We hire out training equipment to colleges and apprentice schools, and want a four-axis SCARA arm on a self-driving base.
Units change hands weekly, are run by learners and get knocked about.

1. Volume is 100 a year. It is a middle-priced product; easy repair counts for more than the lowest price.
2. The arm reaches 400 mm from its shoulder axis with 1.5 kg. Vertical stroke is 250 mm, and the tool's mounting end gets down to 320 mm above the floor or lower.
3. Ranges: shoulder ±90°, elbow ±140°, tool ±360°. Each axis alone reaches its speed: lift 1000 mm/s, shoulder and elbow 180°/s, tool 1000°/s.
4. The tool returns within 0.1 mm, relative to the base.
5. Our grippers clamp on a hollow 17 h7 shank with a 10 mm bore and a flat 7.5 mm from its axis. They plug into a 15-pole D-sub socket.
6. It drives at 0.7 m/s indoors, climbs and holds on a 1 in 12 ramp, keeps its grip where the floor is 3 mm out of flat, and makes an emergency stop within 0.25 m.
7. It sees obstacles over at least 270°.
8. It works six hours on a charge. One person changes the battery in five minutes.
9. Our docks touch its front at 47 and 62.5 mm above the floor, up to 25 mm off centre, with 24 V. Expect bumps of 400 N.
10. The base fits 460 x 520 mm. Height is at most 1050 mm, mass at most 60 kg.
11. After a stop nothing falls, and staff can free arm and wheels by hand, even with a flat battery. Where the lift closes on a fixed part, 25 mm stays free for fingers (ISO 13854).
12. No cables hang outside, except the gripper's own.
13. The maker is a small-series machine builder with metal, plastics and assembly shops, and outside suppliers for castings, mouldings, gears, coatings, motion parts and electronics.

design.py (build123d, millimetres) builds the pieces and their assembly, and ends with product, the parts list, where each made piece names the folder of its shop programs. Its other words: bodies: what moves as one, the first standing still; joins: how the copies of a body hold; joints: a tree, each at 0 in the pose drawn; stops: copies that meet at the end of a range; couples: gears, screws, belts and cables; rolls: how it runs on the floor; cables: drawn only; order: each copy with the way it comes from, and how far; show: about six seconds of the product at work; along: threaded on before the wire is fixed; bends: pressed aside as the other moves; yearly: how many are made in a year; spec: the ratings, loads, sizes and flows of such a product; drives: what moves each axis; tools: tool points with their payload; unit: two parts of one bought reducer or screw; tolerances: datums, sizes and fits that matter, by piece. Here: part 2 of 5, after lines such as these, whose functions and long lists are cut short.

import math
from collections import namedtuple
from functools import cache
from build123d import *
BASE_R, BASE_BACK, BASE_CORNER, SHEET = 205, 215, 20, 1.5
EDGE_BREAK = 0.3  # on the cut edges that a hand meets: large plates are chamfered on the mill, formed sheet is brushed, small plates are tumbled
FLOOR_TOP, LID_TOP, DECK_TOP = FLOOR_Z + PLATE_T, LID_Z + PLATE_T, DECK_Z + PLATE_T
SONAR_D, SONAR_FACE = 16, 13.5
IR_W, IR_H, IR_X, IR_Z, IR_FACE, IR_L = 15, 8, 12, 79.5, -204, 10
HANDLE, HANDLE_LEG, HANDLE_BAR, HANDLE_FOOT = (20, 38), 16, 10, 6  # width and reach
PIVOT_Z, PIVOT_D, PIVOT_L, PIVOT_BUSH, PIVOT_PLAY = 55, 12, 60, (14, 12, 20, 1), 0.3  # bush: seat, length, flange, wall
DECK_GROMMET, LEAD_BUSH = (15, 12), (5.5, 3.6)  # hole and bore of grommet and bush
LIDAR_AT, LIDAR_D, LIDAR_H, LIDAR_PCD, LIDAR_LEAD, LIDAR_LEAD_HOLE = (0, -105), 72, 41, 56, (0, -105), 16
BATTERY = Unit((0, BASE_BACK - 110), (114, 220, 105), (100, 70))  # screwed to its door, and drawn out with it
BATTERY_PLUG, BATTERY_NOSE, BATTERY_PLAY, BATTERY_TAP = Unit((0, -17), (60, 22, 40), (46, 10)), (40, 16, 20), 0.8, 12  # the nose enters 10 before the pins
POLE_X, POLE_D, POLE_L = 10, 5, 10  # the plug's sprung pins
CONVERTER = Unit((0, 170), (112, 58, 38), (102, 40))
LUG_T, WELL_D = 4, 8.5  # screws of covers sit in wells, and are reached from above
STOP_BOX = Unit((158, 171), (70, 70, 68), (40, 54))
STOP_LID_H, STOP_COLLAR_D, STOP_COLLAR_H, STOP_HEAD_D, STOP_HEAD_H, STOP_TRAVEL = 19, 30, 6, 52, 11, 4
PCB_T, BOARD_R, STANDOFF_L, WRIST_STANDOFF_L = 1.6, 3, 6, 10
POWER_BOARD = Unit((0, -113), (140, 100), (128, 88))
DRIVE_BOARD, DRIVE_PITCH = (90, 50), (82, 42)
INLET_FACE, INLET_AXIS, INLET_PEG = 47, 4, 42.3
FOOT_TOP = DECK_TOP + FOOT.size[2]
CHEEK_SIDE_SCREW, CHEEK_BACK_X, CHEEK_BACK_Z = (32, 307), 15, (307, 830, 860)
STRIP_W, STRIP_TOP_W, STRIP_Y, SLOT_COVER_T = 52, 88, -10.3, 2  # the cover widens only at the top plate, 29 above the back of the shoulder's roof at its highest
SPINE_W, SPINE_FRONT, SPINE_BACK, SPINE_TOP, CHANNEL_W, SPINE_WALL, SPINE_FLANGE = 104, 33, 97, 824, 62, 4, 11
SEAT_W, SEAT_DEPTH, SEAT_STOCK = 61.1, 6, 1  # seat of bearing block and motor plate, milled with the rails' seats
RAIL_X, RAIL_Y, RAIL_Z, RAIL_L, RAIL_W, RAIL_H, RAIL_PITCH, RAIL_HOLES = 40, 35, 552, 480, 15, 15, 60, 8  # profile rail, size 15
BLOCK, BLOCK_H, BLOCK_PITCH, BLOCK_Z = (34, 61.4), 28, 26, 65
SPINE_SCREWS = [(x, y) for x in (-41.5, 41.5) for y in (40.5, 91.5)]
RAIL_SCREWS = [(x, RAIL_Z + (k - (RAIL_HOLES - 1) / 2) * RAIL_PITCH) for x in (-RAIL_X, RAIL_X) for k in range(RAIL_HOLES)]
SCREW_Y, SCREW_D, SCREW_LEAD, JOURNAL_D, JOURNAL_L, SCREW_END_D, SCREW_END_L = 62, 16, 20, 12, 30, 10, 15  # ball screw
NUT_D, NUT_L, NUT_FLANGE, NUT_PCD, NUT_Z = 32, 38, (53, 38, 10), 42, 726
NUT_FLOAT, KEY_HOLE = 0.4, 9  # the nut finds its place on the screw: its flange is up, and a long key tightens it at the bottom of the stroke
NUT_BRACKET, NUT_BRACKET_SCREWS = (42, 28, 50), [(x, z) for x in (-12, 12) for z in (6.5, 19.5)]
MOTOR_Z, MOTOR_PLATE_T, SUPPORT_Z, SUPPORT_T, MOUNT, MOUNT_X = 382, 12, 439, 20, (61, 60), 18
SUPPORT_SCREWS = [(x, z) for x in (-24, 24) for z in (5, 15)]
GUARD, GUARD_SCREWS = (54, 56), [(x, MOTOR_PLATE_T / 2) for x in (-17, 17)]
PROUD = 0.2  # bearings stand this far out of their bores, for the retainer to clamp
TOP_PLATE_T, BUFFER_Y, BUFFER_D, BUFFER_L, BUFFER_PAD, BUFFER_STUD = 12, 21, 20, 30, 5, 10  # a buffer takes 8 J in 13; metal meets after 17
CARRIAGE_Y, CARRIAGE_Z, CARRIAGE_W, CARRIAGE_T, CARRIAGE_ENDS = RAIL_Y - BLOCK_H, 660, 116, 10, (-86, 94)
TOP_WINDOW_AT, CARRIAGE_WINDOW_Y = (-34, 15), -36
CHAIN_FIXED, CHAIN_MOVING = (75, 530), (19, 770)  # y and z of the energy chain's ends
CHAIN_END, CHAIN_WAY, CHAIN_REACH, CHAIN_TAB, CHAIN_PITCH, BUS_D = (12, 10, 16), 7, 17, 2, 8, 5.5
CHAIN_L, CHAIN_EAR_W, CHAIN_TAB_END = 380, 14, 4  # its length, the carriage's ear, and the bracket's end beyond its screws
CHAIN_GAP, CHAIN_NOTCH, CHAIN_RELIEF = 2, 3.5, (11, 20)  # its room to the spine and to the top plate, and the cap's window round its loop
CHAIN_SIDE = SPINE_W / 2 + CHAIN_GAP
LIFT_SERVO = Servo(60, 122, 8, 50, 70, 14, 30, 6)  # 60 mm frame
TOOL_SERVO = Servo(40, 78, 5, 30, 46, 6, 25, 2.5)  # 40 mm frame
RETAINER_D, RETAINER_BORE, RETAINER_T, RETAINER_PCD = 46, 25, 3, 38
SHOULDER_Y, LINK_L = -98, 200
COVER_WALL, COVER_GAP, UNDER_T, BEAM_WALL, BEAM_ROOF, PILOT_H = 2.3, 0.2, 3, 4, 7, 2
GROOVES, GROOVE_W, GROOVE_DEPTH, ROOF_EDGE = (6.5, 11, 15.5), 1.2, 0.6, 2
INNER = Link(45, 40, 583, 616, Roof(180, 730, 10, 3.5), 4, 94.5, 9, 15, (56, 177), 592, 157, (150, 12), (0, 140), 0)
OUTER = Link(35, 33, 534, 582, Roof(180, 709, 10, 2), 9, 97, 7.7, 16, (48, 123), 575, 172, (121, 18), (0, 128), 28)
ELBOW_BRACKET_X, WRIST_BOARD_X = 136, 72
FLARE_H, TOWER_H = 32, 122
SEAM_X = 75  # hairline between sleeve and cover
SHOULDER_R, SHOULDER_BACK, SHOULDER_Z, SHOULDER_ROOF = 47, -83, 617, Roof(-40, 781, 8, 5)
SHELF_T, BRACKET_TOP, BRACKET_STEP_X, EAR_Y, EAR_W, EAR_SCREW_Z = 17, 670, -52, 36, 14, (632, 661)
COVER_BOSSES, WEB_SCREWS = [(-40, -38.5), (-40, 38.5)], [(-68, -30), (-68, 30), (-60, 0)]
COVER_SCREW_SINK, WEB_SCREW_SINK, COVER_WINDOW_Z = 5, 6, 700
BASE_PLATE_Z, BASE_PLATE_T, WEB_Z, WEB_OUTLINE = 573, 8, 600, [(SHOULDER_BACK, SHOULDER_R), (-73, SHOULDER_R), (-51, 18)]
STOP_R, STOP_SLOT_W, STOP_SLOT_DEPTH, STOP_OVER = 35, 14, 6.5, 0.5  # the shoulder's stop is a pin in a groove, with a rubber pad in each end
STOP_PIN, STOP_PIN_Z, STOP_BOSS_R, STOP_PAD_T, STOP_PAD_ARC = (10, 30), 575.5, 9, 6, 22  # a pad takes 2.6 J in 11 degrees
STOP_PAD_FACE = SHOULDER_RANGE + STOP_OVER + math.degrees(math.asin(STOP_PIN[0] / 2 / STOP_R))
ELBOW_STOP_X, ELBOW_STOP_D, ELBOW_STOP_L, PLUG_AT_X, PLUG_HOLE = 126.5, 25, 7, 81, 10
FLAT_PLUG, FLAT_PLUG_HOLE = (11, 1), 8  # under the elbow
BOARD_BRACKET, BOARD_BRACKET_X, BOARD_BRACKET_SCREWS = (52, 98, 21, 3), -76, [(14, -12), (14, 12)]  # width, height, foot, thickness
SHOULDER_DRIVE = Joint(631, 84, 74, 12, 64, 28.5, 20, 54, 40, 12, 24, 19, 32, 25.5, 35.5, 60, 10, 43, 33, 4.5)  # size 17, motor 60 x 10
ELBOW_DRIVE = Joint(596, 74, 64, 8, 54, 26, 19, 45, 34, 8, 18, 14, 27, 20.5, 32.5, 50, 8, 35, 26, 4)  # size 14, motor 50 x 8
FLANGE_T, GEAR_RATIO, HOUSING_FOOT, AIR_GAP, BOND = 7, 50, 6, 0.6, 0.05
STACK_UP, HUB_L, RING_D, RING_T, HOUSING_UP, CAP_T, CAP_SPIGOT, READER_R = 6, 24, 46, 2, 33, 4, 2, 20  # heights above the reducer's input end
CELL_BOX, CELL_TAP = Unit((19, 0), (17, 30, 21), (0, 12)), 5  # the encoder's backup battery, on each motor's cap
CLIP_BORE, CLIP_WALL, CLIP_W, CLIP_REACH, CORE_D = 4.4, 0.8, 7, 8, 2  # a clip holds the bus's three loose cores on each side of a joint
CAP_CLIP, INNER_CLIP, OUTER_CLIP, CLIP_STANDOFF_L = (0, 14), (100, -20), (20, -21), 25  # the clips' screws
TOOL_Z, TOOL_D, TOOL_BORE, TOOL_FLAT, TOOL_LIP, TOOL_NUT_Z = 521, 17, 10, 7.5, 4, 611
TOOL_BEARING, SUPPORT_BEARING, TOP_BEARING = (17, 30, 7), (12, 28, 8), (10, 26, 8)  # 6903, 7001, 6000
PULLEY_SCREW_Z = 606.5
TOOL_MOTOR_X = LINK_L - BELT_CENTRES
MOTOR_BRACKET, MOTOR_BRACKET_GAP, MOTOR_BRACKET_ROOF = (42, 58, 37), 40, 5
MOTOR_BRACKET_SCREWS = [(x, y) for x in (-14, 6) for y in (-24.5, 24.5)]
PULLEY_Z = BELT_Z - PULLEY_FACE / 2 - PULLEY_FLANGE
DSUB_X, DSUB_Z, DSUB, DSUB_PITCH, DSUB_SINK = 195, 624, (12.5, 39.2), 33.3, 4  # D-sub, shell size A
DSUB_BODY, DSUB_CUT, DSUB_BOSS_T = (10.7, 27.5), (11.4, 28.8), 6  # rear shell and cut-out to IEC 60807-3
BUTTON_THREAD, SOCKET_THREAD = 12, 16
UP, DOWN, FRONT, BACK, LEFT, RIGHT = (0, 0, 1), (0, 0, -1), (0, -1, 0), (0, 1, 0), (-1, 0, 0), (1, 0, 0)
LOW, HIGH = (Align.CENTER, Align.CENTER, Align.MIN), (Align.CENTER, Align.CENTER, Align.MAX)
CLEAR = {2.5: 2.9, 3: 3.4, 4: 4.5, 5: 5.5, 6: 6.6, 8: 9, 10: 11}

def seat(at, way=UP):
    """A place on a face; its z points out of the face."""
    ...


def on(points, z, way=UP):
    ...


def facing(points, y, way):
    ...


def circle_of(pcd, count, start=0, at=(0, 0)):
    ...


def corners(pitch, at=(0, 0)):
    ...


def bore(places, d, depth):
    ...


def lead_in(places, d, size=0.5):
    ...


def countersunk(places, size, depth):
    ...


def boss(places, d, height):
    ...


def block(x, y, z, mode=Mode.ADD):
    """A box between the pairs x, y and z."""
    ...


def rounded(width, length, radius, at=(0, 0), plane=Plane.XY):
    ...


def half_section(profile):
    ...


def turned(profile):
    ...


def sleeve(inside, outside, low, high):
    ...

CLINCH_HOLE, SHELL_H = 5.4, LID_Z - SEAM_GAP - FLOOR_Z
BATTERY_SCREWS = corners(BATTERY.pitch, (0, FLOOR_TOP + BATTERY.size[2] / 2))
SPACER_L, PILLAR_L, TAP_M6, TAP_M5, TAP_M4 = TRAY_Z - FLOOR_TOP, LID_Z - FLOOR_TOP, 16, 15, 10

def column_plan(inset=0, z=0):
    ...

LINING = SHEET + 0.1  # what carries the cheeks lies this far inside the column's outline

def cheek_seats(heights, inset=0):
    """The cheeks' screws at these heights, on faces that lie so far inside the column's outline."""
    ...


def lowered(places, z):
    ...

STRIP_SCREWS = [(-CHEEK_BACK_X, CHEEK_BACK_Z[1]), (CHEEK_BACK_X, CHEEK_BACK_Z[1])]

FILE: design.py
MOUNT_SCREWS = [(x, MOTOR_Z + MOTOR_PLATE_T / 2) for x in (-MOUNT_X, MOUNT_X)] + [(x, SUPPORT_Z + z) for x, z in SUPPORT_SCREWS]
SPINE_L, SPINE_TAP = SPINE_TOP - FOOT_TOP, 19
SEAT_Y = SPINE_BACK - SPINE_WALL
SPINE_HALF = [(SEAT_W / 2 - SEAT_STOCK, SEAT_Y - SEAT_STOCK), (SEAT_W / 2 - SEAT_STOCK, SEAT_Y - SEAT_DEPTH), (CHANNEL_W / 2, SEAT_Y - SEAT_DEPTH - SEAT_STOCK), (CHANNEL_W / 2, SPINE_FRONT),
              (SPINE_W / 2, SPINE_FRONT), (SPINE_W / 2, SPINE_BACK)]  # as extruded
SPINE_OUTLINE = SPINE_HALF + [(-x, y) for x, y in SPINE_HALF[::-1]]
SPINE_VOID = ((SPINE_W - CHANNEL_W) / 2 - 2 * SPINE_WALL, SPINE_BACK - RAIL_Y - 2 * SPINE_FLANGE, 2)
SPINE_VOIDS = [(s * (SPINE_W + CHANNEL_W) / 4, (RAIL_Y + SPINE_BACK) / 2) for s in (-1, 1)]
RAIL_SEATS = (-RAIL_X - RAIL_W / 2, RAIL_X + RAIL_W / 2 + 0.2)  # the left rail lies against its shoulder, the right one is set to it


def chain_seat(at):
    return seat((CHAIN_SIDE, at[0] - CHAIN_REACH, at[1]), RIGHT)


CHAIN_SCREWS = [(0, -CHAIN_PITCH / 2), (0, CHAIN_PITCH / 2)]


def chain_screws(at, lift=0):
    return [chain_seat(at) * place for place in on(CHAIN_SCREWS, lift)]


def make_spine():
    with BuildPart() as spine:
        with BuildSketch():
            Polygon(*SPINE_OUTLINE, align=None)
            with Locations(*SPINE_VOIDS):
                RectangleRounded(*SPINE_VOID, mode=Mode.SUBTRACT)
        extrude(amount=SPINE_L)
        block(RAIL_SEATS, (SPINE_FRONT, RAIL_Y), (0, SPINE_L), Mode.SUBTRACT)
        block((-SEAT_W / 2, SEAT_W / 2), (RAIL_Y, SEAT_Y), (0, SPINE_L), Mode.SUBTRACT)
        bore(lowered(facing(RAIL_SCREWS, RAIL_Y, FRONT), FOOT_TOP), 4, SPINE_FLANGE)
        bore(lowered(facing(MOUNT_SCREWS, SPINE_BACK, BACK), FOOT_TOP), CLEAR[5], SPINE_WALL)
        bore(on(SPINE_SCREWS, 0, DOWN) + on(SPINE_SCREWS, SPINE_L), 6, SPINE_TAP)
        bore(lowered(chain_screws(CHAIN_FIXED, -CHAIN_GAP), FOOT_TOP), 3, SPINE_WALL)
    return spine.part


def make_chain_spacer():  # holds the chain's fixed end off the spine
    length = CHAIN_TAB_END + CHAIN_REACH + CHAIN_END[1] / 2
    with BuildPart() as spacer:
        extrude(rounded(length, CHAIN_END[2], 1, (length / 2 - CHAIN_TAB_END, 0)), CHAIN_GAP)
        bore(on(CHAIN_SCREWS, CHAIN_GAP), CLEAR[3], CHAIN_GAP)
    return spacer.part


MOUNT_BACK = SEAT_Y - SCREW_Y
MOUNT_AT, MOUNT_FRONT = (0, MOUNT_BACK - MOUNT[1] / 2), MOUNT_BACK - MOUNT[1]
RETAINER_SCREWS = circle_of(RETAINER_PCD, 4)


def make_motor_plate():
    with BuildPart() as plate:
        extrude(rounded(*MOUNT, 3, MOUNT_AT), MOTOR_PLATE_T)
        bore(on([(0, 0)], 0, DOWN), LIFT_SERVO.pilot, MOTOR_PLATE_T)
        lead_in(on([(0, 0)], 0, DOWN), LIFT_SERVO.pilot)
        bore(on(circle_of(LIFT_SERVO.pcd, 4, 45), 0, DOWN), 4, MOTOR_PLATE_T)
        bore(facing([(x, MOTOR_PLATE_T / 2) for x in (-MOUNT_X, MOUNT_X)], MOUNT_BACK, BACK), 5, 11)
        bore(facing(GUARD_SCREWS, MOUNT_FRONT, FRONT), 3, 8)
    return plate.part


def make_coupling_guard():  # keeps fingers in the column's slot off the coupling
    with BuildPart() as guard:
        extrude(rounded(*GUARD, 3, (0, GUARD[1] / 2)), SHEET)
        bore(on(GUARD_SCREWS, SHEET), CLEAR[3], SHEET)
    return guard.part


def make_bearing_block():
    top = on([(0, 0)], SUPPORT_T)
    with BuildPart() as support:
        with BuildSketch() as outline:
            with Locations(MOUNT_AT):
                RectangleRounded(*MOUNT, 3)
            with Locations((0, BUFFER_Y - SCREW_Y + BUFFER_D / 2)):
                SlotOverall(2 * BUFFER_D, BUFFER_D, rotation=90)
            fillet(outline.vertices().filter_by(lambda v: abs(v.X) < BUFFER_D / 2 + 1 and abs(v.Y - MOUNT_FRONT) < 0.01), 7)
        extrude(amount=SUPPORT_T)
        boss(on([(0, BUFFER_Y - SCREW_Y)], SUPPORT_T), BUFFER_D, BUFFER_PAD)
        bore(top, SUPPORT_BEARING[1], 2 * SUPPORT_BEARING[2] - PROUD)
        lead_in(top, SUPPORT_BEARING[1])
        bore(top, SUPPORT_BEARING[1] - 4, SUPPORT_T)
        bore(on(RETAINER_SCREWS, SUPPORT_T), 3, 9)
        bore(on([(0, BUFFER_Y - SCREW_Y)], SUPPORT_T + BUFFER_PAD), 6, TAP_M6)
        bore(facing(SUPPORT_SCREWS, MOUNT_BACK, BACK), 5, 11)
    return support.part


def make_bearing_retainer():
    with BuildPart() as ring:
        add(sleeve(RETAINER_BORE, RETAINER_D, 0, RETAINER_T))
        bore(on(RETAINER_SCREWS, RETAINER_T), CLEAR[3], RETAINER_T)
    return ring.part


def make_top_plate():
    with BuildPart() as plate:
        extrude(column_plan(LINING), TOP_PLATE_T)
        split(bisect_by=Plane.XZ.offset(-STRIP_Y), keep=Keep.BOTTOM)
        extrude(rounded(36, 26, 8, TOP_WINDOW_AT), TOP_PLATE_T, mode=Mode.SUBTRACT)
        split(bisect_by=Plane.YZ.offset(CHAIN_SIDE - CHAIN_NOTCH), keep=Keep.BOTTOM)
        bore(within(AT_SCREW, on(NUT_SCREWS, TOP_PLATE_T)), KEY_HOLE, TOP_PLATE_T)
        bore(on([(0, SCREW_Y)], TOP_PLATE_T), TOP_BEARING[1], TOP_PLATE_T)
        lead_in(on([(0, SCREW_Y)], TOP_PLATE_T), TOP_BEARING[1])
        bore(on(SPINE_SCREWS, TOP_PLATE_T), CLEAR[6], TOP_PLATE_T)
        bore(on([(0, BUFFER_Y)], TOP_PLATE_T), 6, TOP_PLATE_T)
        bore(lowered(cheek_seats(CHEEK_BACK_Z[1:2], LINING) + facing(STRIP_SCREWS, STRIP_Y, FRONT), SPINE_TOP), 3, 8)
    return plate.part


BLOCKS = corners((2 * RAIL_X, 2 * BLOCK_Z))
BLOCK_SCREWS = [p for at in BLOCKS for p in corners((BLOCK_PITCH, BLOCK_PITCH), at)]
EAR_SCREWS = [(y, z) for y in (-EAR_Y, EAR_Y) for z in EAR_SCREW_Z]
EAR_DOWELS = [(y, sum(EAR_SCREW_Z) / 2) for y in (-EAR_Y, EAR_Y)]
NUT_SCREWS = [circle_of(NUT_PCD, 1, a)[0] for a in (60, 120, 240, 300)]
HEAD_SINK, DOWEL_SEAT = 4.5, 3.98


def make_carriage():  # lies flat here: y is up the column, z toward the front
    (low, high), ear = CARRIAGE_ENDS, CHAIN_MOVING[1] + CHAIN_END[2] / 2 - CARRIAGE_Z
    with BuildPart() as plate:
        extrude(rounded(CARRIAGE_W, ear - low, 3, (0, (low + ear) / 2)), CARRIAGE_T)
        for x in (CHAIN_SIDE + CARRIAGE_W / 2, CHAIN_SIDE - CHAIN_EAR_W - CARRIAGE_W / 2):  # the chain's ear stays between these
            extrude(rounded(CARRIAGE_W, CARRIAGE_W, 6.5, (x, high + CARRIAGE_W / 2)), CARRIAGE_T, mode=Mode.SUBTRACT)
        extrude(rounded(34, 76, 8, (0, CARRIAGE_WINDOW_Y)), CARRIAGE_T, mode=Mode.SUBTRACT)
        extrude(rounded(64, 20, 7, (CARRIAGE_W / 2, 22)), CARRIAGE_T, mode=Mode.SUBTRACT)  # cable way
        bore(on(BLOCK_SCREWS, CARRIAGE_T), CLEAR[4], CARRIAGE_T)
        bore(on(BLOCK_SCREWS, CARRIAGE_T), 7.5, HEAD_SINK)
        bore(on([(x, z - CARRIAGE_Z) for x, z in EAR_SCREWS], CARRIAGE_T), CLEAR[6], CARRIAGE_T)
        bore(on([(x, z - CARRIAGE_Z) for x, z in EAR_DOWELS], CARRIAGE_T), 4, CARRIAGE_T)
        bore(on([(x, NUT_Z + z - CARRIAGE_Z) for x, z in NUT_BRACKET_SCREWS], CARRIAGE_T), CLEAR[5], CARRIAGE_T)
        bore([seat((CHAIN_SIDE, CHAIN_MOVING[1] + z - CARRIAGE_Z, CARRIAGE_T / 2), RIGHT) for _, z in CHAIN_SCREWS], 3, 7)
    return plate.part


def make_nut_bracket():
    width, back, height = NUT_BRACKET
    front = CARRIAGE_Y - SCREW_Y
    with BuildPart() as bracket:
        extrude(rounded(width, back - front, 3, (0, (front + back) / 2)), height)
        bore(on([(0, 0)], height), NUT_D + NUT_FLOAT, height)
        lead_in(on([(0, 0)], height), NUT_D + NUT_FLOAT)
        bore(on(NUT_SCREWS, height), 4, 10)
        bore(facing(NUT_BRACKET_SCREWS, front, FRONT), 5, 13)
    return bracket.part


# ---- Shoulder
def nose_plan(radius, back, z=0):
    with BuildSketch(Plane.XY.offset(z)) as plan:
        with BuildLine():
            ThreePointArc((0, -radius), (radius, 0), (0, radius))
            Polyline((0, radius), (back, radius), (back, -radius), (0, -radius))
        make_face()
    return plan.sketch


def roof_layer(roof, foot, top, bottom):
    """All that lies from top to bottom millimetres under a gabled roof; foot is the height of the piece's origin."""
    line = [(roof.x + x, roof.z - foot - abs(x) * math.tan(math.radians(fall))) for x, fall in ((-140, roof.back), (0, 0), (140, roof.front))]
    with BuildPart() as layer:
        with BuildSketch(Plane.XZ):
            Polygon(*[(x, z - bottom) for x, z in line], *[(x, z - top) for x, z in line[::-1]], align=None)
        extrude(amount=60, both=True)
    return layer.part


def groove_rings(roof, foot, core):
    with BuildPart() as rings:
        for depth in GROOVES:
            add(roof_layer(roof, foot, depth - GROOVE_W / 2, depth + GROOVE_W / 2))
        add(core, mode=Mode.SUBTRACT)
    return rings.part


def roof_rim(part, roof, foot):
    """The edges round a roof, without its ridge."""
    return [e for e in part.edges() if e.bounding_box().min.Z > roof.z - foot - 14 and e.bounding_box().size.X > 0.5]


SHELF_TOP = SHOULDER_DRIVE.seat + SHELF_T
BRACKET_R, BRACKET_BACK, EAR_END = SHOULDER_R - COVER_WALL - COVER_GAP, SHOULDER_BACK + 3, SHOULDER_Y - CARRIAGE_Y + CARRIAGE_T


def make_shoulder_cover():
    height = SHOULDER_ROOF.z - SHOULDER_Z
    with BuildPart() as cover:
        extrude(nose_plan(SHOULDER_R, SHOULDER_BACK), height + 5)
        add(roof_layer(SHOULDER_ROOF, SHOULDER_Z, -40, 0), mode=Mode.SUBTRACT)
        fillet(roof_rim(cover.part, SHOULDER_ROOF, SHOULDER_Z), ROOF_EDGE)
        with BuildPart(mode=Mode.PRIVATE) as core:
            extrude(nose_plan(SHOULDER_R - GROOVE_DEPTH, SHOULDER_BACK - 1), height)
        add(groove_rings(SHOULDER_ROOF, SHOULDER_Z, core.part), mode=Mode.SUBTRACT)
        with BuildPart(mode=Mode.SUBTRACT):
            extrude(nose_plan(SHOULDER_R - COVER_WALL, SHOULDER_BACK + COVER_WALL), height)
            extrude(nose_plan(SHOULDER_R - COVER_WALL, SHOULDER_BACK), COVER_WINDOW_Z - SHOULDER_Z)
            add(roof_layer(SHOULDER_ROOF, SHOULDER_Z, -40, 3), mode=Mode.SUBTRACT)
        boss(on(COVER_BOSSES, SHELF_TOP - SHOULDER_Z), 14, 10)
        bore(on(COVER_BOSSES, SHELF_TOP - SHOULDER_Z, DOWN), 4, 10)
    return cover.part


def flange_screws(joint):
    return circle_of(joint.flange_pcd, joint.flange_n, 22.5 if joint.flange_n == 8 else 0)


def housing_screws(joint):
    return circle_of(joint.body_d + 12, 4, 45)


def make_shoulder_bracket():
    joint, height = SHOULDER_DRIVE, BRACKET_TOP - SHOULDER_Z
    under, shelf = joint.seat - SHOULDER_Z, SHELF_TOP - SHOULDER_Z
    with BuildPart() as bracket:
        with BuildSketch() as outline:
            add(nose_plan(BRACKET_R, EAR_END))
            with Locations((EAR_END, 0)):  # the slot cover passes between the ears
                RectangleRounded(2 * (BRACKET_BACK - EAR_END), 2 * EAR_Y - EAR_W, 8.5, mode=Mode.SUBTRACT)
            with Locations(*[(EAR_END, s * (EAR_Y + EAR_W / 2 + 10)) for s in (-1, 1)]):
                RectangleRounded(2 * (BRACKET_BACK - EAR_END + 4), 20, 8.5, mode=Mode.SUBTRACT)
        extrude(amount=height)
        block((BRACKET_STEP_X, BRACKET_R), (-BRACKET_R, BRACKET_R), (shelf, height), Mode.SUBTRACT)
        block((-22, BRACKET_R), (-BRACKET_R, BRACKET_R), (0, under), Mode.SUBTRACT)
        bore(on([(0, 0)], 0, DOWN), joint.flange_d + 3, under)
        bore(on([(0, 0)], under, DOWN), joint.body_d, SHELF_T)
        lead_in(on([(0, 0)], under, DOWN), joint.body_d)
        bore(on(flange_screws(joint), under, DOWN), 3, 8)
        bore(on(housing_screws(joint), shelf), 3, 9)
        bore(on(COVER_BOSSES, 0, DOWN), CLEAR[3], shelf)
        bore(on(COVER_BOSSES, 0, DOWN), 6.5, COVER_SCREW_SINK)
        bore(on(WEB_SCREWS, 0, DOWN), 5, 15)
        bore(on([(BOARD_BRACKET_X + x, y) for x, y in BOARD_BRACKET_SCREWS], height), 3, 8)
        bore([seat((EAR_END, y, z - SHOULDER_Z), LEFT) for y, z in EAR_SCREWS], 6, 14)
        bore([seat((EAR_END, y, z - SHOULDER_Z), LEFT) for y, z in EAR_DOWELS], DOWEL_SEAT, 9)
    return bracket.part


def web_plan():
    with BuildSketch() as plan:
        Polygon(*WEB_OUTLINE[::-1], *[(x, -y) for x, y in WEB_OUTLINE], align=None)
        fillet(plan.vertices().filter_by(lambda v: v.X > SHOULDER_BACK + 1), 8)
    return plan.sketch


def make_shoulder_web():
    with BuildPart() as web:
        extrude(web_plan(), SHOULDER_Z - WEB_Z)
        chamfer(web.edges().group_by(Axis.Z)[0], 0.5)
        bore(on(WEB_SCREWS, 0, DOWN), CLEAR[5], SHOULDER_Z - WEB_Z)
    return web.part


def make_shoulder_base():
    sweep_angle = STOP_PAD_FACE + STOP_PAD_ARC
    with BuildPart() as base:
        extrude(nose_plan(SHOULDER_R, SHOULDER_BACK), BASE_PLATE_T)
        chamfer(base.edges().group_by(Axis.Z)[-1], EDGE_BREAK)
        extrude(web_plan(), WEB_Z - BASE_PLATE_Z)
        chamfer(base.edges().group_by(Axis.Z)[0], EDGE_BREAK)
        with BuildSketch(Plane.XY.offset(BASE_PLATE_T)):  # groove of the stop pin
            SlotArc(CenterArc((0, 0), STOP_R, 180 - sweep_angle, 2 * sweep_angle, mode=Mode.PRIVATE), STOP_SLOT_W)
        extrude(amount=-STOP_SLOT_DEPTH, mode=Mode.SUBTRACT)
        bore(on(WEB_SCREWS, 0, DOWN), CLEAR[5], WEB_Z - BASE_PLATE_Z)
        bore(on(WEB_SCREWS, 0, DOWN), 10, WEB_SCREW_SINK)
        bore(on(COVER_BOSSES, 0, DOWN), 6.5, BASE_PLATE_T)  # a driver reaches the cover's screws
    return base.part


def make_stop_pad():  # fills an end of the groove; its face lies on x, and the second one is turned over
    with BuildPart() as pad:
        with BuildSketch():
            SlotArc(CenterArc((0, 0), STOP_R, 0, STOP_PAD_ARC, mode=Mode.PRIVATE), STOP_SLOT_W)
        extrude(amount=STOP_PAD_T)
        split(bisect_by=Plane.XZ, keep=Keep.BOTTOM)
    return pad.part


BOARD_UP = BOARD_BRACKET[1] - DRIVE_BOARD[0] / 2 - 1


def make_board_bracket():
    width, height, foot, thick = BOARD_BRACKET
    with BuildPart() as bracket:
        with BuildSketch(Plane.XZ):
            with BuildLine():
                FilletPolyline((foot, thick / 2), (thick / 2, thick / 2), (thick / 2, height), radius=1.5 * thick)
            trace(line_width=thick)
        extrude(amount=width / 2, both=True)
        bore(on(BOARD_BRACKET_SCREWS, thick), CLEAR[3], thick)
        bore([seat((0, y, z), LEFT) for y, z in corners(DRIVE_PITCH[::-1], (0, BOARD_UP))], 3, thick)
    return bracket.part


# ---- Joint drives. The reducer's seat is z = 0, its output looks down, and the leads leave toward -x.
def housing_profile(joint):
    top, stack_top = joint.in_l + HOUSING_UP - SHELF_T, joint.in_l + STACK_UP + joint.stack - SHELF_T
    pilot, wall, stator = joint.body_d / 2, joint.body_d / 2 + 2.5, (joint.stator_d + BOND) / 2
    return [(pilot, 0, 0.5), (joint.flange_d / 2, 0, 0.5), (joint.flange_d / 2, HOUSING_FOOT, 0.5), (wall, HOUSING_FOOT), (wall, top, 0.5), (joint.stator_d / 2 - 1, top, 0.3),
            (joint.stator_d / 2 - 1, stack_top), (stator, stack_top), (stator, joint.body_l - SHELF_T + 1, 0.8), (pilot, joint.body_l - SHELF_T + 1)]


def cap_screws(joint):
    return circle_of(joint.stator_d + 3.5, 4, 45)


def lead_height(joint):
    return joint.in_l + STACK_UP + joint.stack + 2.5


def motor_housing(joint):
    with BuildPart() as housing:
        revolve(half_section(housing_profile(joint)), Axis.Z)
        bore(on(housing_screws(joint), HOUSING_FOOT), CLEAR[3], HOUSING_FOOT)
        bore(on(cap_screws(joint), joint.in_l + HOUSING_UP - SHELF_T), 3, 8)
        bore([seat((-joint.body_d / 2 - 2.5, 0, lead_height(joint) + 2 - SHELF_T), LEFT)], 7, 9)
    return housing.part


def hub_profile(joint):
    rotor, collar = joint.rotor_bore / 2 - BOND / 2, joint.in_d / 2 + 2.5
    return [(joint.in_d / 2, -3, 0.4), (collar, -3, 0.4), (collar, STACK_UP - 2, 0.3), (rotor, STACK_UP - 2), (rotor, HUB_L, 0.3), (joint.bore / 2, HUB_L, 0.3), (joint.bore / 2, 0), (joint.in_d / 2, 0)]


def rotor_hub(joint):
    with BuildPart() as hub:
        revolve(half_section(hub_profile(joint)), Axis.Z)
        bore(on(circle_of(joint.in_pcd, 6), HUB_L), 3.3, HUB_L)
    return hub.part


def cap_profile(joint):
    hole, spigot, rim = (joint.bore - 2 + BOND) / 2, joint.stator_d / 2 - 1.04, joint.body_d / 2 + 2.5
    return [(hole, -CAP_SPIGOT, 0.5), (spigot, -CAP_SPIGOT, 0.4), (spigot, 0), (rim, 0), (rim, CAP_T, 0.5), (hole, CAP_T, 0.5)]


READER_SCREWS = [circle_of(2 * READER_R, 1, a)[0] for a in (155, 205)]
CELL_SCREWS = [(CELL_BOX.at[0], s * CELL_BOX.pitch[1] / 2) for s in (-1, 1)]


def motor_cap(joint):
    with BuildPart() as cap:
        revolve(half_section(cap_profile(joint)), Axis.Z)
        bore(on(cap_screws(joint) + READER_SCREWS + CELL_SCREWS, CAP_T), CLEAR[3], CAP_T + CAP_SPIGOT)
        bore(on([CAP_CLIP], CAP_T), 3, CAP_T + CAP_SPIGOT)
        bore(on([(-READER_R, 0)], CAP_T), LEAD_BUSH[0], CAP_T + CAP_SPIGOT)
    return cap.part


def tube_length(joint):
    return joint.out_z + BEAM_ROOF - PILOT_H + 1 + joint.in_l + HOUSING_UP + CAP_T


def cable_tube(joint):
    return sleeve(joint.bore - 4, joint.bore - 2, 0, tube_length(joint))


def make_shoulder_motor_housing():
    return motor_housing(SHOULDER_DRIVE)


def make_elbow_motor_housing():
    return motor_housing(ELBOW_DRIVE)


def make_shoulder_rotor_hub():
    return rotor_hub(SHOULDER_DRIVE)


def make_elbow_rotor_hub():
    return rotor_hub(ELBOW_DRIVE)


def make_shoulder_motor_cap():
    return motor_cap(SHOULDER_DRIVE)


def make_elbow_motor_cap():
    return motor_cap(ELBOW_DRIVE)


def make_shoulder_cable_tube():
    return cable_tube(SHOULDER_DRIVE)


def make_elbow_cable_tube():
    return cable_tube(ELBOW_DRIVE)


# ---- Links
BEAM_INSET, SCREW_BOSS_R, STOP_SEAT = COVER_WALL + COVER_GAP, 4.5, STOP_PIN[0] - 0.02


def half_width(link, x):
    return link.root_r + (link.tip_r - link.root_r) * x / LINK_L


def link_plan(link, inset=0, z=0, start=0, taper=0):
    """A link's outline, from a round end about x = start to its round tip; taper draws that end out to an ellipse."""
    r0, r1 = half_width(link, start) - inset, link.tip_r - inset
    s = (link.root_r - link.tip_r) / LINK_L
    c = math.sqrt(1 - s * s)
    with BuildSketch(Plane.XY.offset(z)) as plan:
        with BuildLine():
            Line((start + r0 * s, -r0 * c), (LINK_L + r1 * s, -r1 * c))
            ThreePointArc((LINK_L + r1 * s, -r1 * c), (LINK_L + r1, 0), (LINK_L + r1 * s, r1 * c))
            Line((LINK_L + r1 * s, r1 * c), (start + r0 * s, r0 * c))
            if taper:
                EllipticalCenterArc((start + r0 * s, 0), r0 + r0 * s + taper, r0 * c, start_angle=90, arc_size=180)
            else:
                ThreePointArc((start + r0 * s, r0 * c), (start - r0, 0), (start + r0 * s, -r0 * c))
        make_face()
    return plan.sketch


def on_side(link, x, side, z, inset=0):
    s = (link.root_r - link.tip_r) / LINK_L
    out, r = (s, side * math.sqrt(1 - s * s), 0), half_width(link, x) - inset
    return seat((x + r * out[0], r * out[1], z), out)


def side_seats(link, inset):
    return [on_side(link, x, side, link.side_z, inset) for x in link.side_x for side in (-1, 1)]


def under_screws(link):
    points = [(x, side * (half_width(link, x) - BEAM_INSET - 4.5)) for x in link.under for side in (-1, 1)]
    return points + (circle_of(50, 1, 55, (LINK_L, 0)) + circle_of(50, 1, -55, (LINK_L, 0)) if link is OUTER else [])


def tower_row(link, inset, rise):
    fade = max(0, 1 - rise / FLARE_H) ** 3
    reach = link.back - rise * math.tan(math.radians(link.lean)) + link.flare * fade
    centre = LINK_L - reach + half_width(link, LINK_L - reach + link.tip_r)
    return link_plan(link, inset, link.top - link.foot + link.step + rise, centre + (inset + link.taper) * fade, link.taper * fade)


def tower_top(link, inset):
    with BuildPart() as body:
        loft([tower_row(link, inset, rise) for rise in (FLARE_H, TOWER_H)], ruled=True)
    return body.part


def tower(link, inset=0):
    """The housing on a link's tip: its back leans forward, and flares out into the link. z = 0 is the cover's lower rim."""
    with BuildPart() as body:
        extrude(tower_row(link, inset, 0).moved(Pos(0, 0, -link.step - 2 * inset)), link.step + 2 * inset)
        loft([tower_row(link, inset, FLARE_H * k / 6) for k in range(7)])
        add(tower_top(link, inset))
    return body.part


@cache
def link_skin(link, joint):
    height = link.top - link.foot
    with BuildPart() as cover:
        add(tower(link))
        add(roof_layer(link.roof, link.foot, -40, 0), mode=Mode.SUBTRACT)
        fillet(roof_rim(cover.part, link.roof, link.foot), ROOF_EDGE)
        add(groove_rings(link.roof, link.foot, tower_top(link, GROOVE_DEPTH)), mode=Mode.SUBTRACT)
        extrude(link_plan(link), height)
        extrude(link_plan(link, COVER_WALL), height - 2.5, mode=Mode.SUBTRACT)
        with BuildPart(mode=Mode.SUBTRACT):
            add(tower(link, COVER_WALL + 0.2))
            add(roof_layer(link.roof, link.foot, -40, 3), mode=Mode.SUBTRACT)
        bore(on([(0, 0)], height), joint.body_d + 2, 3)
        screws = lowered(side_seats(link, 0), link.foot)
        bore(screws, CLEAR[2.5], 3)
        bore(screws, 5.2, 1)
    return cover.part


def link_sleeve(link, joint):
    """The part of the skin that stays on the link, under the joint above."""
    with BuildPart() as piece:
        add(link_skin(link, joint))
        split(bisect_by=Plane.YZ.offset(SEAM_X - COVER_GAP / 2), keep=Keep.BOTTOM)
    return piece.part

def link_cover(link, joint):
    """The part that lifts off the motor, belt and board."""
    with BuildPart() as piece:
        add(link_skin(link, joint))
        split(bisect_by=Plane.YZ.offset(SEAM_X + COVER_GAP / 2), keep=Keep.TOP)
    return piece.part


def make_inner_link_sleeve():
    return link_sleeve(INNER, SHOULDER_DRIVE)


def make_outer_link_sleeve():
    return link_sleeve(OUTER, ELBOW_DRIVE)


def make_inner_link_cover():
    return link_cover(INNER, SHOULDER_DRIVE)


DSUB_SEAT = on_side(OUTER, DSUB_X, -1, DSUB_Z, DSUB_SINK)
DSUB_SCREWS = [DSUB_SEAT * Pos(0, y, 0) for y in (-DSUB_PITCH / 2, DSUB_PITCH / 2)]
BUTTON_SEAT = Pos(LINK_L, 0, OUTER.roof.z - (LINK_L - OUTER.roof.x) * math.tan(math.radians(OUTER.roof.front))) * Rot(0, OUTER.roof.front, 0)
BUTTON_WALL = 3 * math.cos(math.radians(OUTER.roof.front))


def make_outer_link_cover():
    socket = Plane(Pos(0, 0, -OUTER.foot) * DSUB_SEAT)
    with BuildPart() as cover:
        add(link_cover(OUTER, ELBOW_DRIVE))
        extrude(rounded(DSUB[0] + 4.5, DSUB[1] + 4, 2, plane=socket.offset(-DSUB_BOSS_T)), DSUB_SINK + 4.5)
        extrude(rounded(DSUB[0] + 0.8, DSUB[1] + 1.6, 1, plane=socket), DSUB_SINK + 1, mode=Mode.SUBTRACT)
        with BuildSketch(socket):
            RectangleRounded(*DSUB_CUT, 1)
            SlotCenterToCenter(DSUB_PITCH, 3.2, rotation=90)
        extrude(amount=-DSUB_BOSS_T, mode=Mode.SUBTRACT)
        bore(lowered([BUTTON_SEAT * Pos(0, 0, 1)], OUTER.foot), BUTTON_THREAD + 0.5, 6)
    return cover.part


def beam_foot(link):
    return link.foot + UNDER_T


def beam_top(link):
    return link.top - 3


def output_screws(joint):
    return circle_of(joint.out_pcd, joint.out_n)


def link_beam(link, joint, bosses):
    """A tray that is open below; its root centres on the reducer's output. A boss is a place and a radius."""
    height = beam_top(link) - beam_foot(link)
    root = on([(0, 0)], height)
    with BuildPart() as beam:
        extrude(link_plan(link, BEAM_INSET), height)
        with BuildSketch() as pocket:
            add(link_plan(link, BEAM_INSET + BEAM_WALL))
            with Locations((link.pocket_end + LINK_L / 2, 0)):
                Rectangle(LINK_L, LINK_L, mode=Mode.SUBTRACT)
            for at, radius in bosses:
                with Locations(at):
                    Circle(radius, mode=Mode.SUBTRACT)
            sharp = lambda v: abs(v.X - link.pocket_end) < 0.01 or any(abs(math.dist((v.X, v.Y), at) - radius) < 0.01 for at, radius in bosses)
            fillet(pocket.vertices().filter_by(lambda v: sharp(v) and not smooth(pocket.sketch, v)), 6.5)
        extrude(amount=height - BEAM_ROOF, mode=Mode.SUBTRACT)
        bore(root, joint.out_d, PILOT_H)
        lead_in(root, joint.out_d)
        bore(root, joint.shaft_d + 2, BEAM_ROOF)
        bore(on(output_screws(joint), height), CLEAR[3], BEAM_ROOF)
        bore(on([(link.lead[0], 0)], height), link.lead[1], BEAM_ROOF)
        bore(on(under_screws(link), 0, DOWN), 3, 8)
        bore(lowered(side_seats(link, BEAM_INSET), beam_foot(link)), 2.5, 7)
    return beam.part


def smooth(sketch, vertex):
    at = Vector(vertex)
    ways = [e.tangent_at(t) for e in sketch.edges() for t in (0, 1) if (e.position_at(t) - at).length < 0.001]
    return abs(ways[0].dot(ways[1])) > 0.999


def elbow_room():
    """Room for the elbow reducer's flange in the inner link."""
    with BuildSketch() as room:
        with Locations((LINK_L, 0)):
            Circle(ELBOW_DRIVE.flange_d / 2 + 1)
        with Locations((LINK_L + 34, 0)):
            Rectangle(100, 100)
    return room.sketch


def make_inner_link_beam():
    joint, height, under = ELBOW_DRIVE, beam_top(INNER) - beam_foot(INNER), ELBOW_DRIVE.seat - beam_foot(INNER)
    with BuildPart() as beam:
        add(link_beam(INNER, SHOULDER_DRIVE, [(at, SCREW_BOSS_R) for at in under_screws(INNER)] + [((-STOP_R, 0), STOP_BOSS_R)]))
        bore(on([(-STOP_R, 0)], 0, DOWN), STOP_SEAT, STOP_PIN_Z + STOP_PIN[1] + 2 - beam_foot(INNER))
        lead_in(on([(-STOP_R, 0)], 0, DOWN), STOP_SEAT)
        bore(on([(ELBOW_BRACKET_X - x, y) for x, y in BOARD_BRACKET_SCREWS] + [INNER_CLIP], height), 3, BEAM_ROOF)
        extrude(elbow_room(), under, mode=Mode.SUBTRACT)
        with Locations((LINK_L, 0)):
            bore(on([(0, 0)], height), joint.body_d, height)
            lead_in(on([(0, 0)], under, DOWN), joint.body_d)
            bore(on(flange_screws(joint), under, DOWN), 3, 8)
            bore(on(housing_screws(joint), height), 3, 9)
    return beam.part


TOOL_BEARING_Z = beam_foot(OUTER) + TOOL_LIP
TOOL_STACK_TOP = beam_top(OUTER) + PROUD


def make_outer_link_beam():
    height = beam_top(OUTER) - beam_foot(OUTER)
    with BuildPart() as beam:
        add(link_beam(OUTER, ELBOW_DRIVE, [(at, SCREW_BOSS_R) for at in under_screws(OUTER)[:4]]))
        with Locations((LINK_L, 0)):
            bore(on([(0, 0)], height), TOOL_BEARING[1], height - TOOL_LIP)
            lead_in(on([(0, 0)], height), TOOL_BEARING[1])
            bore(on([(0, 0)], height), RETAINER_BORE, height)
            bore(on(RETAINER_SCREWS, height), 3, 9)
        bore(on([(TOOL_MOTOR_X + x, y) for x, y in MOTOR_BRACKET_SCREWS], height), 4, 10)
        bore(on(corners(DRIVE_PITCH, (WRIST_BOARD_X, 0)) + [OUTER_CLIP], height), 3, BEAM_ROOF)
    return beam.part


def make_inner_link_plate():
    with BuildPart() as plate:
        extrude(link_plan(INNER, BEAM_INSET), UNDER_T)
        extrude(elbow_room(), UNDER_T, mode=Mode.SUBTRACT)
        countersunk(on(under_screws(INNER), 0, DOWN), 3, UNDER_T)
        bore(on([(-STOP_R, 0)], 0, DOWN), STOP_PIN[0] + 1, UNDER_T)
        bore(on([(ELBOW_STOP_X, 0)], 0, DOWN), CLEAR[4], UNDER_T)
        bore(on([(PLUG_AT_X, 0)], 0, DOWN), PLUG_HOLE, UNDER_T)
    return plate.part


def make_outer_link_plate():
    with BuildPart() as plate:
        extrude(link_plan(OUTER, BEAM_INSET), UNDER_T)
        countersunk(on(under_screws(OUTER), 0, DOWN), 3, UNDER_T)
        bore(on([(LINK_L, 0)], 0, DOWN), TOOL_D + 1.5, UNDER_T)
        bore(on([(0, 0)], 0, DOWN), FLAT_PLUG_HOLE, UNDER_T)
    return plate.part


# ---- Wrist
TOOL_L, TOOL_COLLAR = TOOL_NUT_Z + 6 - TOOL_Z, TOOL_BEARING_Z - TOOL_Z
TOOL_PROFILE = [(TOOL_BORE / 2, 0, 0.5), (TOOL_D / 2, 0, 0.5), (TOOL_D / 2, TOOL_COLLAR - 3), (TOOL_D / 2 + 2, TOOL_COLLAR - 3, 0.3), (TOOL_D / 2 + 2, TOOL_COLLAR, 0.3),
                (TOOL_D / 2, TOOL_COLLAR), (TOOL_D / 2, TOOL_L, 0.8), (TOOL_BORE / 2, TOOL_L, 0.5)]
TOOL_RELIEF = (TOOL_D - 1.6, TOOL_NUT_Z - TOOL_Z - 2, TOOL_NUT_Z - TOOL_Z - 0.5)
TOOL_FLATS = [(2, 11), (PULLEY_SCREW_Z - TOOL_Z - 3.5, PULLEY_SCREW_Z - TOOL_Z + 3.5)]  # for the tool's and the pulley's set screws
SPACER_RING_L = TOOL_STACK_TOP - TOOL_BEARING_Z - 2 * TOOL_BEARING[2]
BEARING_SPACER_PROFILE = [(12.5, 0, 0.3), (TOOL_BEARING[1] / 2 - 0.1, 0, 0.3), (TOOL_BEARING[1] / 2 - 0.1, SPACER_RING_L, 0.3), (12.5, SPACER_RING_L, 0.3)]
SHAFT_SPACER_PROFILE, PULLEY_SPACER_PROFILE = [[(TOOL_D / 2 + 0.05, 0, 0.3), (TOOL_D / 2 + 2, 0, 0.3), (TOOL_D / 2 + 2, length, 0.3), (TOOL_D / 2 + 0.05, length, 0.3)]
                                               for length in (SPACER_RING_L, PULLEY_Z - TOOL_STACK_TOP)]


def make_tool_shaft():
    with BuildPart() as shaft:
        revolve(half_section(TOOL_PROFILE), Axis.Z)
        add(sleeve(TOOL_RELIEF[0], TOOL_D, *TOOL_RELIEF[1:]), mode=Mode.SUBTRACT)
        for span in TOOL_FLATS:
            block((-TOOL_D, TOOL_D), (TOOL_FLAT, TOOL_D), span, Mode.SUBTRACT)
    return shaft.part


def make_bearing_spacer():
    return turned(BEARING_SPACER_PROFILE)


def make_shaft_spacer():
    return turned(SHAFT_SPACER_PROFILE)


def make_pulley_spacer():
    return turned(PULLEY_SPACER_PROFILE)


def make_motor_bracket():  # a bridge over the belt; its large holes let it shift to tension the belt
    length, width, height = MOTOR_BRACKET
    with BuildPart() as bracket:
        extrude(rounded(length, width, 7), height)
        block((-length, length), (-MOTOR_BRACKET_GAP / 2, MOTOR_BRACKET_GAP / 2), (0, height - MOTOR_BRACKET_ROOF), Mode.SUBTRACT)
        bore(on([(0, 0)], height), TOOL_SERVO.pilot, height)
        lead_in(on([(0, 0)], height), TOOL_SERVO.pilot)
        bore(on(circle_of(TOOL_SERVO.pcd, 2, 45), height), 4, MOTOR_BRACKET_ROOF)
        bore(on(MOTOR_BRACKET_SCREWS, height), 5.5, height)
    return bracket.part


# ---- Circuit boards
def bare_board(size, pitch):
    with BuildPart() as board:
        extrude(rounded(*size, BOARD_R), PCB_T)
        bore(on(corners(pitch), PCB_T), 3.2, PCB_T)
    return board.part


def make_drive_board():
    return bare_board(DRIVE_BOARD, DRIVE_PITCH)


def make_wrist_board():
    with BuildPart() as board:
        add(make_drive_board())
        bore(on([(INLET_PEG, 0)], PCB_T), 3, PCB_T)
    return board.part


def make_power_board():
    return bare_board(POWER_BOARD.size, POWER_BOARD.pitch)


# ---- Bought fasteners. All screws and slotted nuts are set with medium thread lock, but for those of door and covers
CAP_HEADS, BUTTON_HEADS = {3: 5.5, 4: 7, 5: 8.5, 6: 10}, {2.5: (4.7, 1.4), 3: (5.7, 1.65), 4: (7.6, 2.2), 6: (10.5, 3.3), 10: (17.5, 5.5)}
FLATS, NUT_H, PITCHES = {3: 5.5, 4: 7}, 0.8, {2.5: 0.45, 3: 0.5, 4: 0.7, 5: 0.8, 6: 1, 8: 1.25, 10: 1.5}


def hexagon(flats, z=0):
    with BuildSketch(Plane.XY.offset(z)) as outline:
        RegularPolygon(flats / 2, 6, major_radius=False)
    return outline.sketch


def screw(head, d, length, top):
    with BuildPart() as piece:
        revolve(half_section([(0, -length), (d / 2, -length, 0.1 * d), *head, (0, top)]), Axis.Z)
        extrude(hexagon(0.6 * d, top), -0.35 * d, mode=Mode.SUBTRACT)
    return piece.part


@cache
def make_cap_screw(d, length):
    return screw([(d / 2, 0), (CAP_HEADS[d] / 2, 0), (CAP_HEADS[d] / 2, d, 0.1 * d)], d, length, d)


@cache
def make_button_screw(d, length):
    r, height = BUTTON_HEADS[d][0] / 2, BUTTON_HEADS[d][1]
    return screw([(d / 2, 0), (r, 0), (r, 0.15 * height), (0.8 * r, 0.6 * height), (0.42 * r, height)], d, length, height)


@cache
def make_countersunk_screw(d, length):
    return screw([(d / 2, -0.62 * d), (1.12 * d, 0)], d, length, 0)


def make_set_screw(d, length):
    return screw([(d / 2, 0)], d, length, 0)


@cache
def make_insert(d, length):
    return sleeve(d, d + 1, -length, 0)


def make_pin(d, length):
    return turned([(0, 0), (d / 2, 0), (d / 2, length, 0.1 * d), (0, length)])


WASHERS = {3: (3.2, 7, 0.5), 4: (4.3, 8, 0.5), 6: (6.4, 12, 1.6)}  # ISO 7089, but M4 ISO 7092; the wave washer DIN 137 M3 is drawn flat


def make_washer(d):
    return sleeve(*WASHERS[d][:2], 0, WASHERS[d][2])


def make_clinch_nut():
    return turned([(2, -0.9), (CLINCH_HOLE / 2, -0.9), (CLINCH_HOLE / 2, 0), (3.95, 0), (3.95, 2), (2, 2)])


def make_nut(d):
    with BuildPart() as nut:
        extrude(hexagon(FLATS[d]), NUT_H * d)
        bore(on([(0, 0)], NUT_H * d), d, d)
    return nut.part


@cache
def make_standoff(d, length):
    with BuildPart() as standoff:
        extrude(hexagon(FLATS[d]), length)
        Cylinder(d / 2, 2 * d, align=HIGH)
        bore(on([(0, 0)], length), d, min(length - 0.5, 2 * d))
    return standoff.part


def make_round_nut(d, outside, thick):
    with BuildPart() as nut:
        add(turned([(d / 2, 0), (outside / 2, 0, 0.5), (outside / 2, thick, 0.5), (d / 2, thick)]))
        with PolarLocations(outside / 2, 4):
            Box(outside / 8, outside / 7, thick, align=LOW, mode=Mode.SUBTRACT)
    return nut.part


def make_circlip():  # DIN 471 10 x 1
    with BuildPart() as clip:
        add(sleeve(9.6, 13.2, 0, 1))
        block((0, 8), (-1, 1), (0, 1), Mode.SUBTRACT)
    return clip.part


def make_buffer(d, length, thread, stud):
    return turned([(0, -stud), (thread / 2, -stud), (thread / 2, 0), (d / 2, 0), (d / 2, length, 0.8), (0, length)])


def make_grommet(hole, inside, wall):
    r = hole / 2
    return turned([(inside / 2, -wall - 0.8), (r, -wall - 0.8), (r + 0.5, -wall), (r, -wall), (r, 0), (r + 0.9, 0), (r + 0.9, 1.2, 0.4), (inside / 2, 1.2, 0.4)])


def make_lead_bush():  # rubber, 0.3 larger than its hole
    r, inside = LEAD_BUSH[0] / 2 + 0.15, LEAD_BUSH[1] / 2
    return turned([(inside, -CAP_T - 1.5), (r, -CAP_T - 1.5, 0.4), (r, 0), (r + 0.8, 0), (r + 0.8, 1.2, 0.4), (inside, 1.2, 0.4)])


def make_hole_plug():
    with BuildPart() as plug:
        with BuildSketch(Plane.XZ):
            with BuildLine():
                Polyline((0, 5), (0, -UNDER_T - 1), (PLUG_HOLE / 2, -UNDER_T - 1), (PLUG_HOLE / 2 + 0.6, -UNDER_T), (PLUG_HOLE / 2, -UNDER_T), (PLUG_HOLE / 2, 0), (8, 0))
                RadiusArc((8, 0), (0, 5), -8.9)
            make_face()
        revolve(axis=Axis.Z)
    return plug.part


def make_flat_plug():
    r, (head, proud) = FLAT_PLUG_HOLE / 2, FLAT_PLUG
    return turned([(0, -UNDER_T - 1), (r, -UNDER_T - 1), (r + 0.6, -UNDER_T), (r, -UNDER_T), (r, 0), (head / 2, 0), (head / 2, proud, 0.5), (0, proud)])


RING_LUG, LUG_NECK, LUG_BARREL, LUG_SLEEVE = (3.2, 5.7, 0.75), 5, (3.3, 4.8), (4.3, 10)  # crimp ring terminal M3: hole, ring and thickness; then diameters and lengths


def make_ring_terminal():  # the wire leaves along x
    hole, ring, thick = RING_LUG
    with BuildPart() as terminal:
        with BuildSketch():
            Circle(ring / 2)
            Rectangle(LUG_NECK - 0.2, 2.8, align=(Align.MIN, Align.CENTER))
            Circle(hole / 2, mode=Mode.SUBTRACT)
        extrude(amount=thick)
        with BuildSketch(Plane.YZ.offset(LUG_NECK - 0.8)):
            with Locations((0, LUG_BARREL[0] / 2)):
                Circle(LUG_BARREL[0] / 2)
                Circle(LUG_BARREL[0] / 2 - thick, mode=Mode.SUBTRACT)
        extrude(amount=LUG_BARREL[1])
    return terminal.part


def make_terminal_sleeve():
    with BuildPart() as cover:
        with BuildSketch(Plane.YZ.offset(LUG_NECK)):
            with Locations((0, LUG_BARREL[0] / 2)):
                Circle(LUG_SLEEVE[0] / 2)
                Circle(LUG_BARREL[0] / 2 + 0.03, mode=Mode.SUBTRACT)
        extrude(amount=LUG_SLEEVE[1])
    return cover.part


CLIP_T, CLIP_R = 2 * CLIP_WALL, CLIP_BORE / 2 + CLIP_WALL


def make_cable_clip():  # drawn closed; its screw is on z, and the cores run along x
    with BuildPart() as clip:
        with BuildSketch(Plane.YZ):
            Polygon((-CLIP_W / 2, 0), (CLIP_REACH, 0), (CLIP_REACH, CLIP_T), (-CLIP_W / 2, CLIP_T), align=None)
            with Locations((CLIP_REACH, CLIP_R)):
                Circle(CLIP_R)
                Circle(CLIP_BORE / 2, mode=Mode.SUBTRACT)
        extrude(amount=CLIP_W / 2, both=True)
        bore(on([(0, 0)], CLIP_T), CLEAR[3], CLIP_T)
    return clip.part


def make_chain_end():  # its screws on y, the chain along y
    width, depth, length = CHAIN_END
    with BuildPart() as end:
        block((-CHAIN_TAB_END, CHAIN_REACH), (-length / 2, length / 2), (0, CHAIN_TAB))
        with Locations((CHAIN_REACH, 0, width / 2)):
            Box(depth, length, width)
            Box(CHAIN_WAY, length, CHAIN_WAY, mode=Mode.SUBTRACT)
        bore(on(CHAIN_SCREWS, CHAIN_TAB), CLEAR[3], CHAIN_TAB)
    return end.part


# ---- Bought units of the base
UNIT_TAP, CONVERTER_FLANGE, SONAR_SINK, SONAR_L = 8, 2.5, 1, 16
TYRE_T, STATOR_D, STATOR_W = 11, 92, 22


def unit_taps(unit):
    return on(corners(unit.pitch), 0, DOWN)


def make_unit(unit):  # a closed case, tapped from below
    with BuildPart() as case:
        extrude(rounded(*unit.size[:2], 3), unit.size[2])
        chamfer(case.edges().group_by(Axis.Z)[-1], 1)
        bore(unit_taps(unit), 4, UNIT_TAP)
    return case.part


def make_flanged_unit(unit):  # a closed case, screwed down at its corners
    with BuildPart() as case:
        extrude(rounded(*unit.size[:2], 3), unit.size[2])
        with Locations(*on(corners(unit.size), LUG_T)):
            Box(20, 20, unit.size[2], align=LOW, mode=Mode.SUBTRACT)
        bore(on(corners(unit.pitch), LUG_T), CLEAR[4], LUG_T)
    return case.part


BATTERY_TAPS = facing([(x, z - FLOOR_TOP) for x, z in BATTERY_SCREWS], BATTERY.size[1] / 2, BACK)


def plug_nose(y, play=0):
    return rounded(BATTERY_NOSE[0] + play, BATTERY_NOSE[1] + play, 3, (0, BATTERY_PLUG.size[2] / 2), Plane.XZ.offset(-y))


def make_battery():
    with BuildPart() as pack:
        extrude(rounded(*BATTERY.size[:2], 3), BATTERY.size[2])
        chamfer(pack.edges().group_by(Axis.Z)[-1], 1)
        extrude(plug_nose(-BATTERY.size[1] / 2, BATTERY_PLAY), -BATTERY_NOSE[2], mode=Mode.SUBTRACT)
        bore(facing([(x, BATTERY_PLUG.size[2] / 2) for x in (-POLE_X, POLE_X)], BATTERY_NOSE[2] - BATTERY.size[1] / 2, FRONT), POLE_D, POLE_L + 1)
        bore(BATTERY_TAPS, 6, BATTERY_TAP)
    return pack.part


def make_plug_contact():  # a sprung pin with its terminal
    middle = BATTERY_PLUG.size[2] / 2
    with BuildPart() as contact:
        boss(facing([(0, middle)], 0, BACK), POLE_D, BATTERY_PLUG.size[1] / 2 + BATTERY_NOSE[2] + POLE_L)
        chamfer(contact.edges().group_by(Axis.Y)[-1], 1)
        block((-3, 3), (-3, 3), (middle - 3, 2 * middle))
    return contact.part


def make_battery_plug():  # the battery slides onto its nose
    with BuildPart() as plug:
        add(make_unit(BATTERY_PLUG))
        extrude(plug_nose(BATTERY_PLUG.size[1] / 2), -BATTERY_NOSE[2])
        chamfer(plug.edges().group_by(Axis.Y)[-1], 2)
        with Locations((-POLE_X, 0), (POLE_X, 0)):
            add(make_plug_contact(), mode=Mode.SUBTRACT)
    return plug.part


def make_battery_handle():
    pitch, (width, reach) = BATTERY.pitch[0], HANDLE
    with BuildPart() as handle:
        with BuildSketch(Plane.XZ):
            RectangleRounded(pitch + HANDLE_LEG, 2 * reach, 12)
            RectangleRounded(pitch - HANDLE_LEG, 2 * (reach - HANDLE_BAR), 8, mode=Mode.SUBTRACT)
        extrude(amount=width / 2, both=True)
        split(bisect_by=Plane.XY, keep=Keep.TOP)
        legs = on([(-pitch / 2, 0), (pitch / 2, 0)], reach)
        bore(legs, CLEAR[6], reach)
        bore(legs, 11.5, reach - HANDLE_FOOT)
    return handle.part


def make_pivot_bush():
    outside, length, flange, wall = PIVOT_BUSH
    return turned([(PIVOT_D / 2, wall - length), (outside / 2, wall - length, 0.3), (outside / 2, 0), (flange / 2, 0), (flange / 2, wall), (PIVOT_D / 2, wall, 0.4)])


def make_converter():
    width, length, height = CONVERTER.size
    with BuildPart() as case:
        extrude(rounded(width, length, 3), CONVERTER_FLANGE)
        extrude(rounded(width - 22, length, 3), height)
        with Locations((0, 0, height)), GridLocations(8, 1, 10, 1):
            Box(4, length, 6, align=HIGH, mode=Mode.SUBTRACT)
        bore(on(corners(CONVERTER.pitch), CONVERTER_FLANGE), CLEAR[3], CONVERTER_FLANGE)
    return case.part


LIDAR_TAPS = on(circle_of(LIDAR_PCD, 3, 90), 0, DOWN)


def make_lidar():
    with BuildPart() as lidar:
        add(turned([(0, 0), (LIDAR_D / 2, 0, 0.5), (LIDAR_D / 2, LIDAR_H, 2), (0, LIDAR_H)]))
        for angle, width in ((-26, 18), (35, 9)):  # windows of receiver and laser
            with Locations(Rot(0, 0, angle) * Pos(0, -LIDAR_D / 2, 11)):
                Box(width, 10, 9, mode=Mode.SUBTRACT)
        bore(LIDAR_TAPS, 3, UNIT_TAP)
    return lidar.part


def make_sonar():
    return turned([(0, -SONAR_L), (SONAR_FACE / 2, -SONAR_L), (SONAR_FACE / 2, -SONAR_SINK), (0, -SONAR_SINK)])


def make_sonar_sleeve():
    r, behind_wall = SONAR_D / 2, -SHEET - 0.2  # a rim outside and a barb inside hold it in the shell
    return turned([(SONAR_FACE / 2, -10), (r, -10, 0.6), (r, behind_wall - 2), (r + 0.5, behind_wall), (r, behind_wall), (r, 0), (r + 0.6, 0), (r, 0.5), (SONAR_FACE / 2, -SONAR_SINK)])


def make_dock_receiver():
    with BuildPart() as receiver:
        extrude(rounded(IR_W, IR_H, 0.5), -IR_L)
    return receiver.part


def make_panel_part(thread, length, rim, proud):  # a button or a socket; the panel's face is z = 0
    return turned([(0, -length), (thread / 2, -length), (thread / 2, 0), (rim / 2, 0), (rim / 2, 1.5, 0.6), (thread / 2 - 1, 1.5), (thread / 2 - 1, proud, 0.3), (0, proud)])


STOP_BOX_H = STOP_BOX.size[2] - STOP_LID_H
STOP_HEAD_Z, STOP_STEM = STOP_LID_H + STOP_COLLAR_H + STOP_TRAVEL, 16


def make_stop_box():
    with BuildPart() as box:
        extrude(rounded(*STOP_BOX.size[:2], 3), STOP_BOX_H)
        bore(unit_taps(STOP_BOX), 4, UNIT_TAP)
    return box.part


def make_stop_lid():
    with BuildPart() as lid:
        extrude(rounded(*STOP_BOX.size[:2], 3), STOP_LID_H)
        fillet(lid.edges().group_by(Axis.Z)[-1], 1)
        bore(on([(0, 0)], STOP_LID_H), 22, STOP_LID_H)
    return lid.part


def make_stop_collar():
    top = STOP_LID_H + STOP_COLLAR_H
    return turned([(0, 0), (11, 0), (11, STOP_LID_H), (STOP_COLLAR_D / 2, STOP_LID_H), (STOP_COLLAR_D / 2, top, 0.5), (STOP_STEM / 2 - 1.95, top), (STOP_STEM / 2 - 1.95, top - 3),
                   (STOP_STEM / 2 + 0.05, top - 3), (STOP_STEM / 2 + 0.05, top - 13 - STOP_TRAVEL), (0, top - 13 - STOP_TRAVEL)])


def make_stop_head():
    top, r = STOP_LID_H + STOP_COLLAR_H, STOP_HEAD_D / 2
    with BuildPart() as head:
        with BuildSketch(Plane.XZ):
            with BuildLine():
                Polyline((0, top + STOP_HEAD_H), (0, top - 13), (STOP_STEM / 2, top - 13), (STOP_STEM / 2, top - 3), (STOP_STEM / 2 - 2, top - 3), (STOP_STEM / 2 - 2, STOP_HEAD_Z + 0.5),
                         (STOP_COLLAR_D / 2 + 0.3, STOP_HEAD_Z + 0.5), (STOP_COLLAR_D / 2 + 0.3, top), (r, top), (r, top + 5))
                RadiusArc((r, top + 5), (0, top + STOP_HEAD_H), -60)
            make_face()
        revolve(axis=Axis.Z)
    return head.part
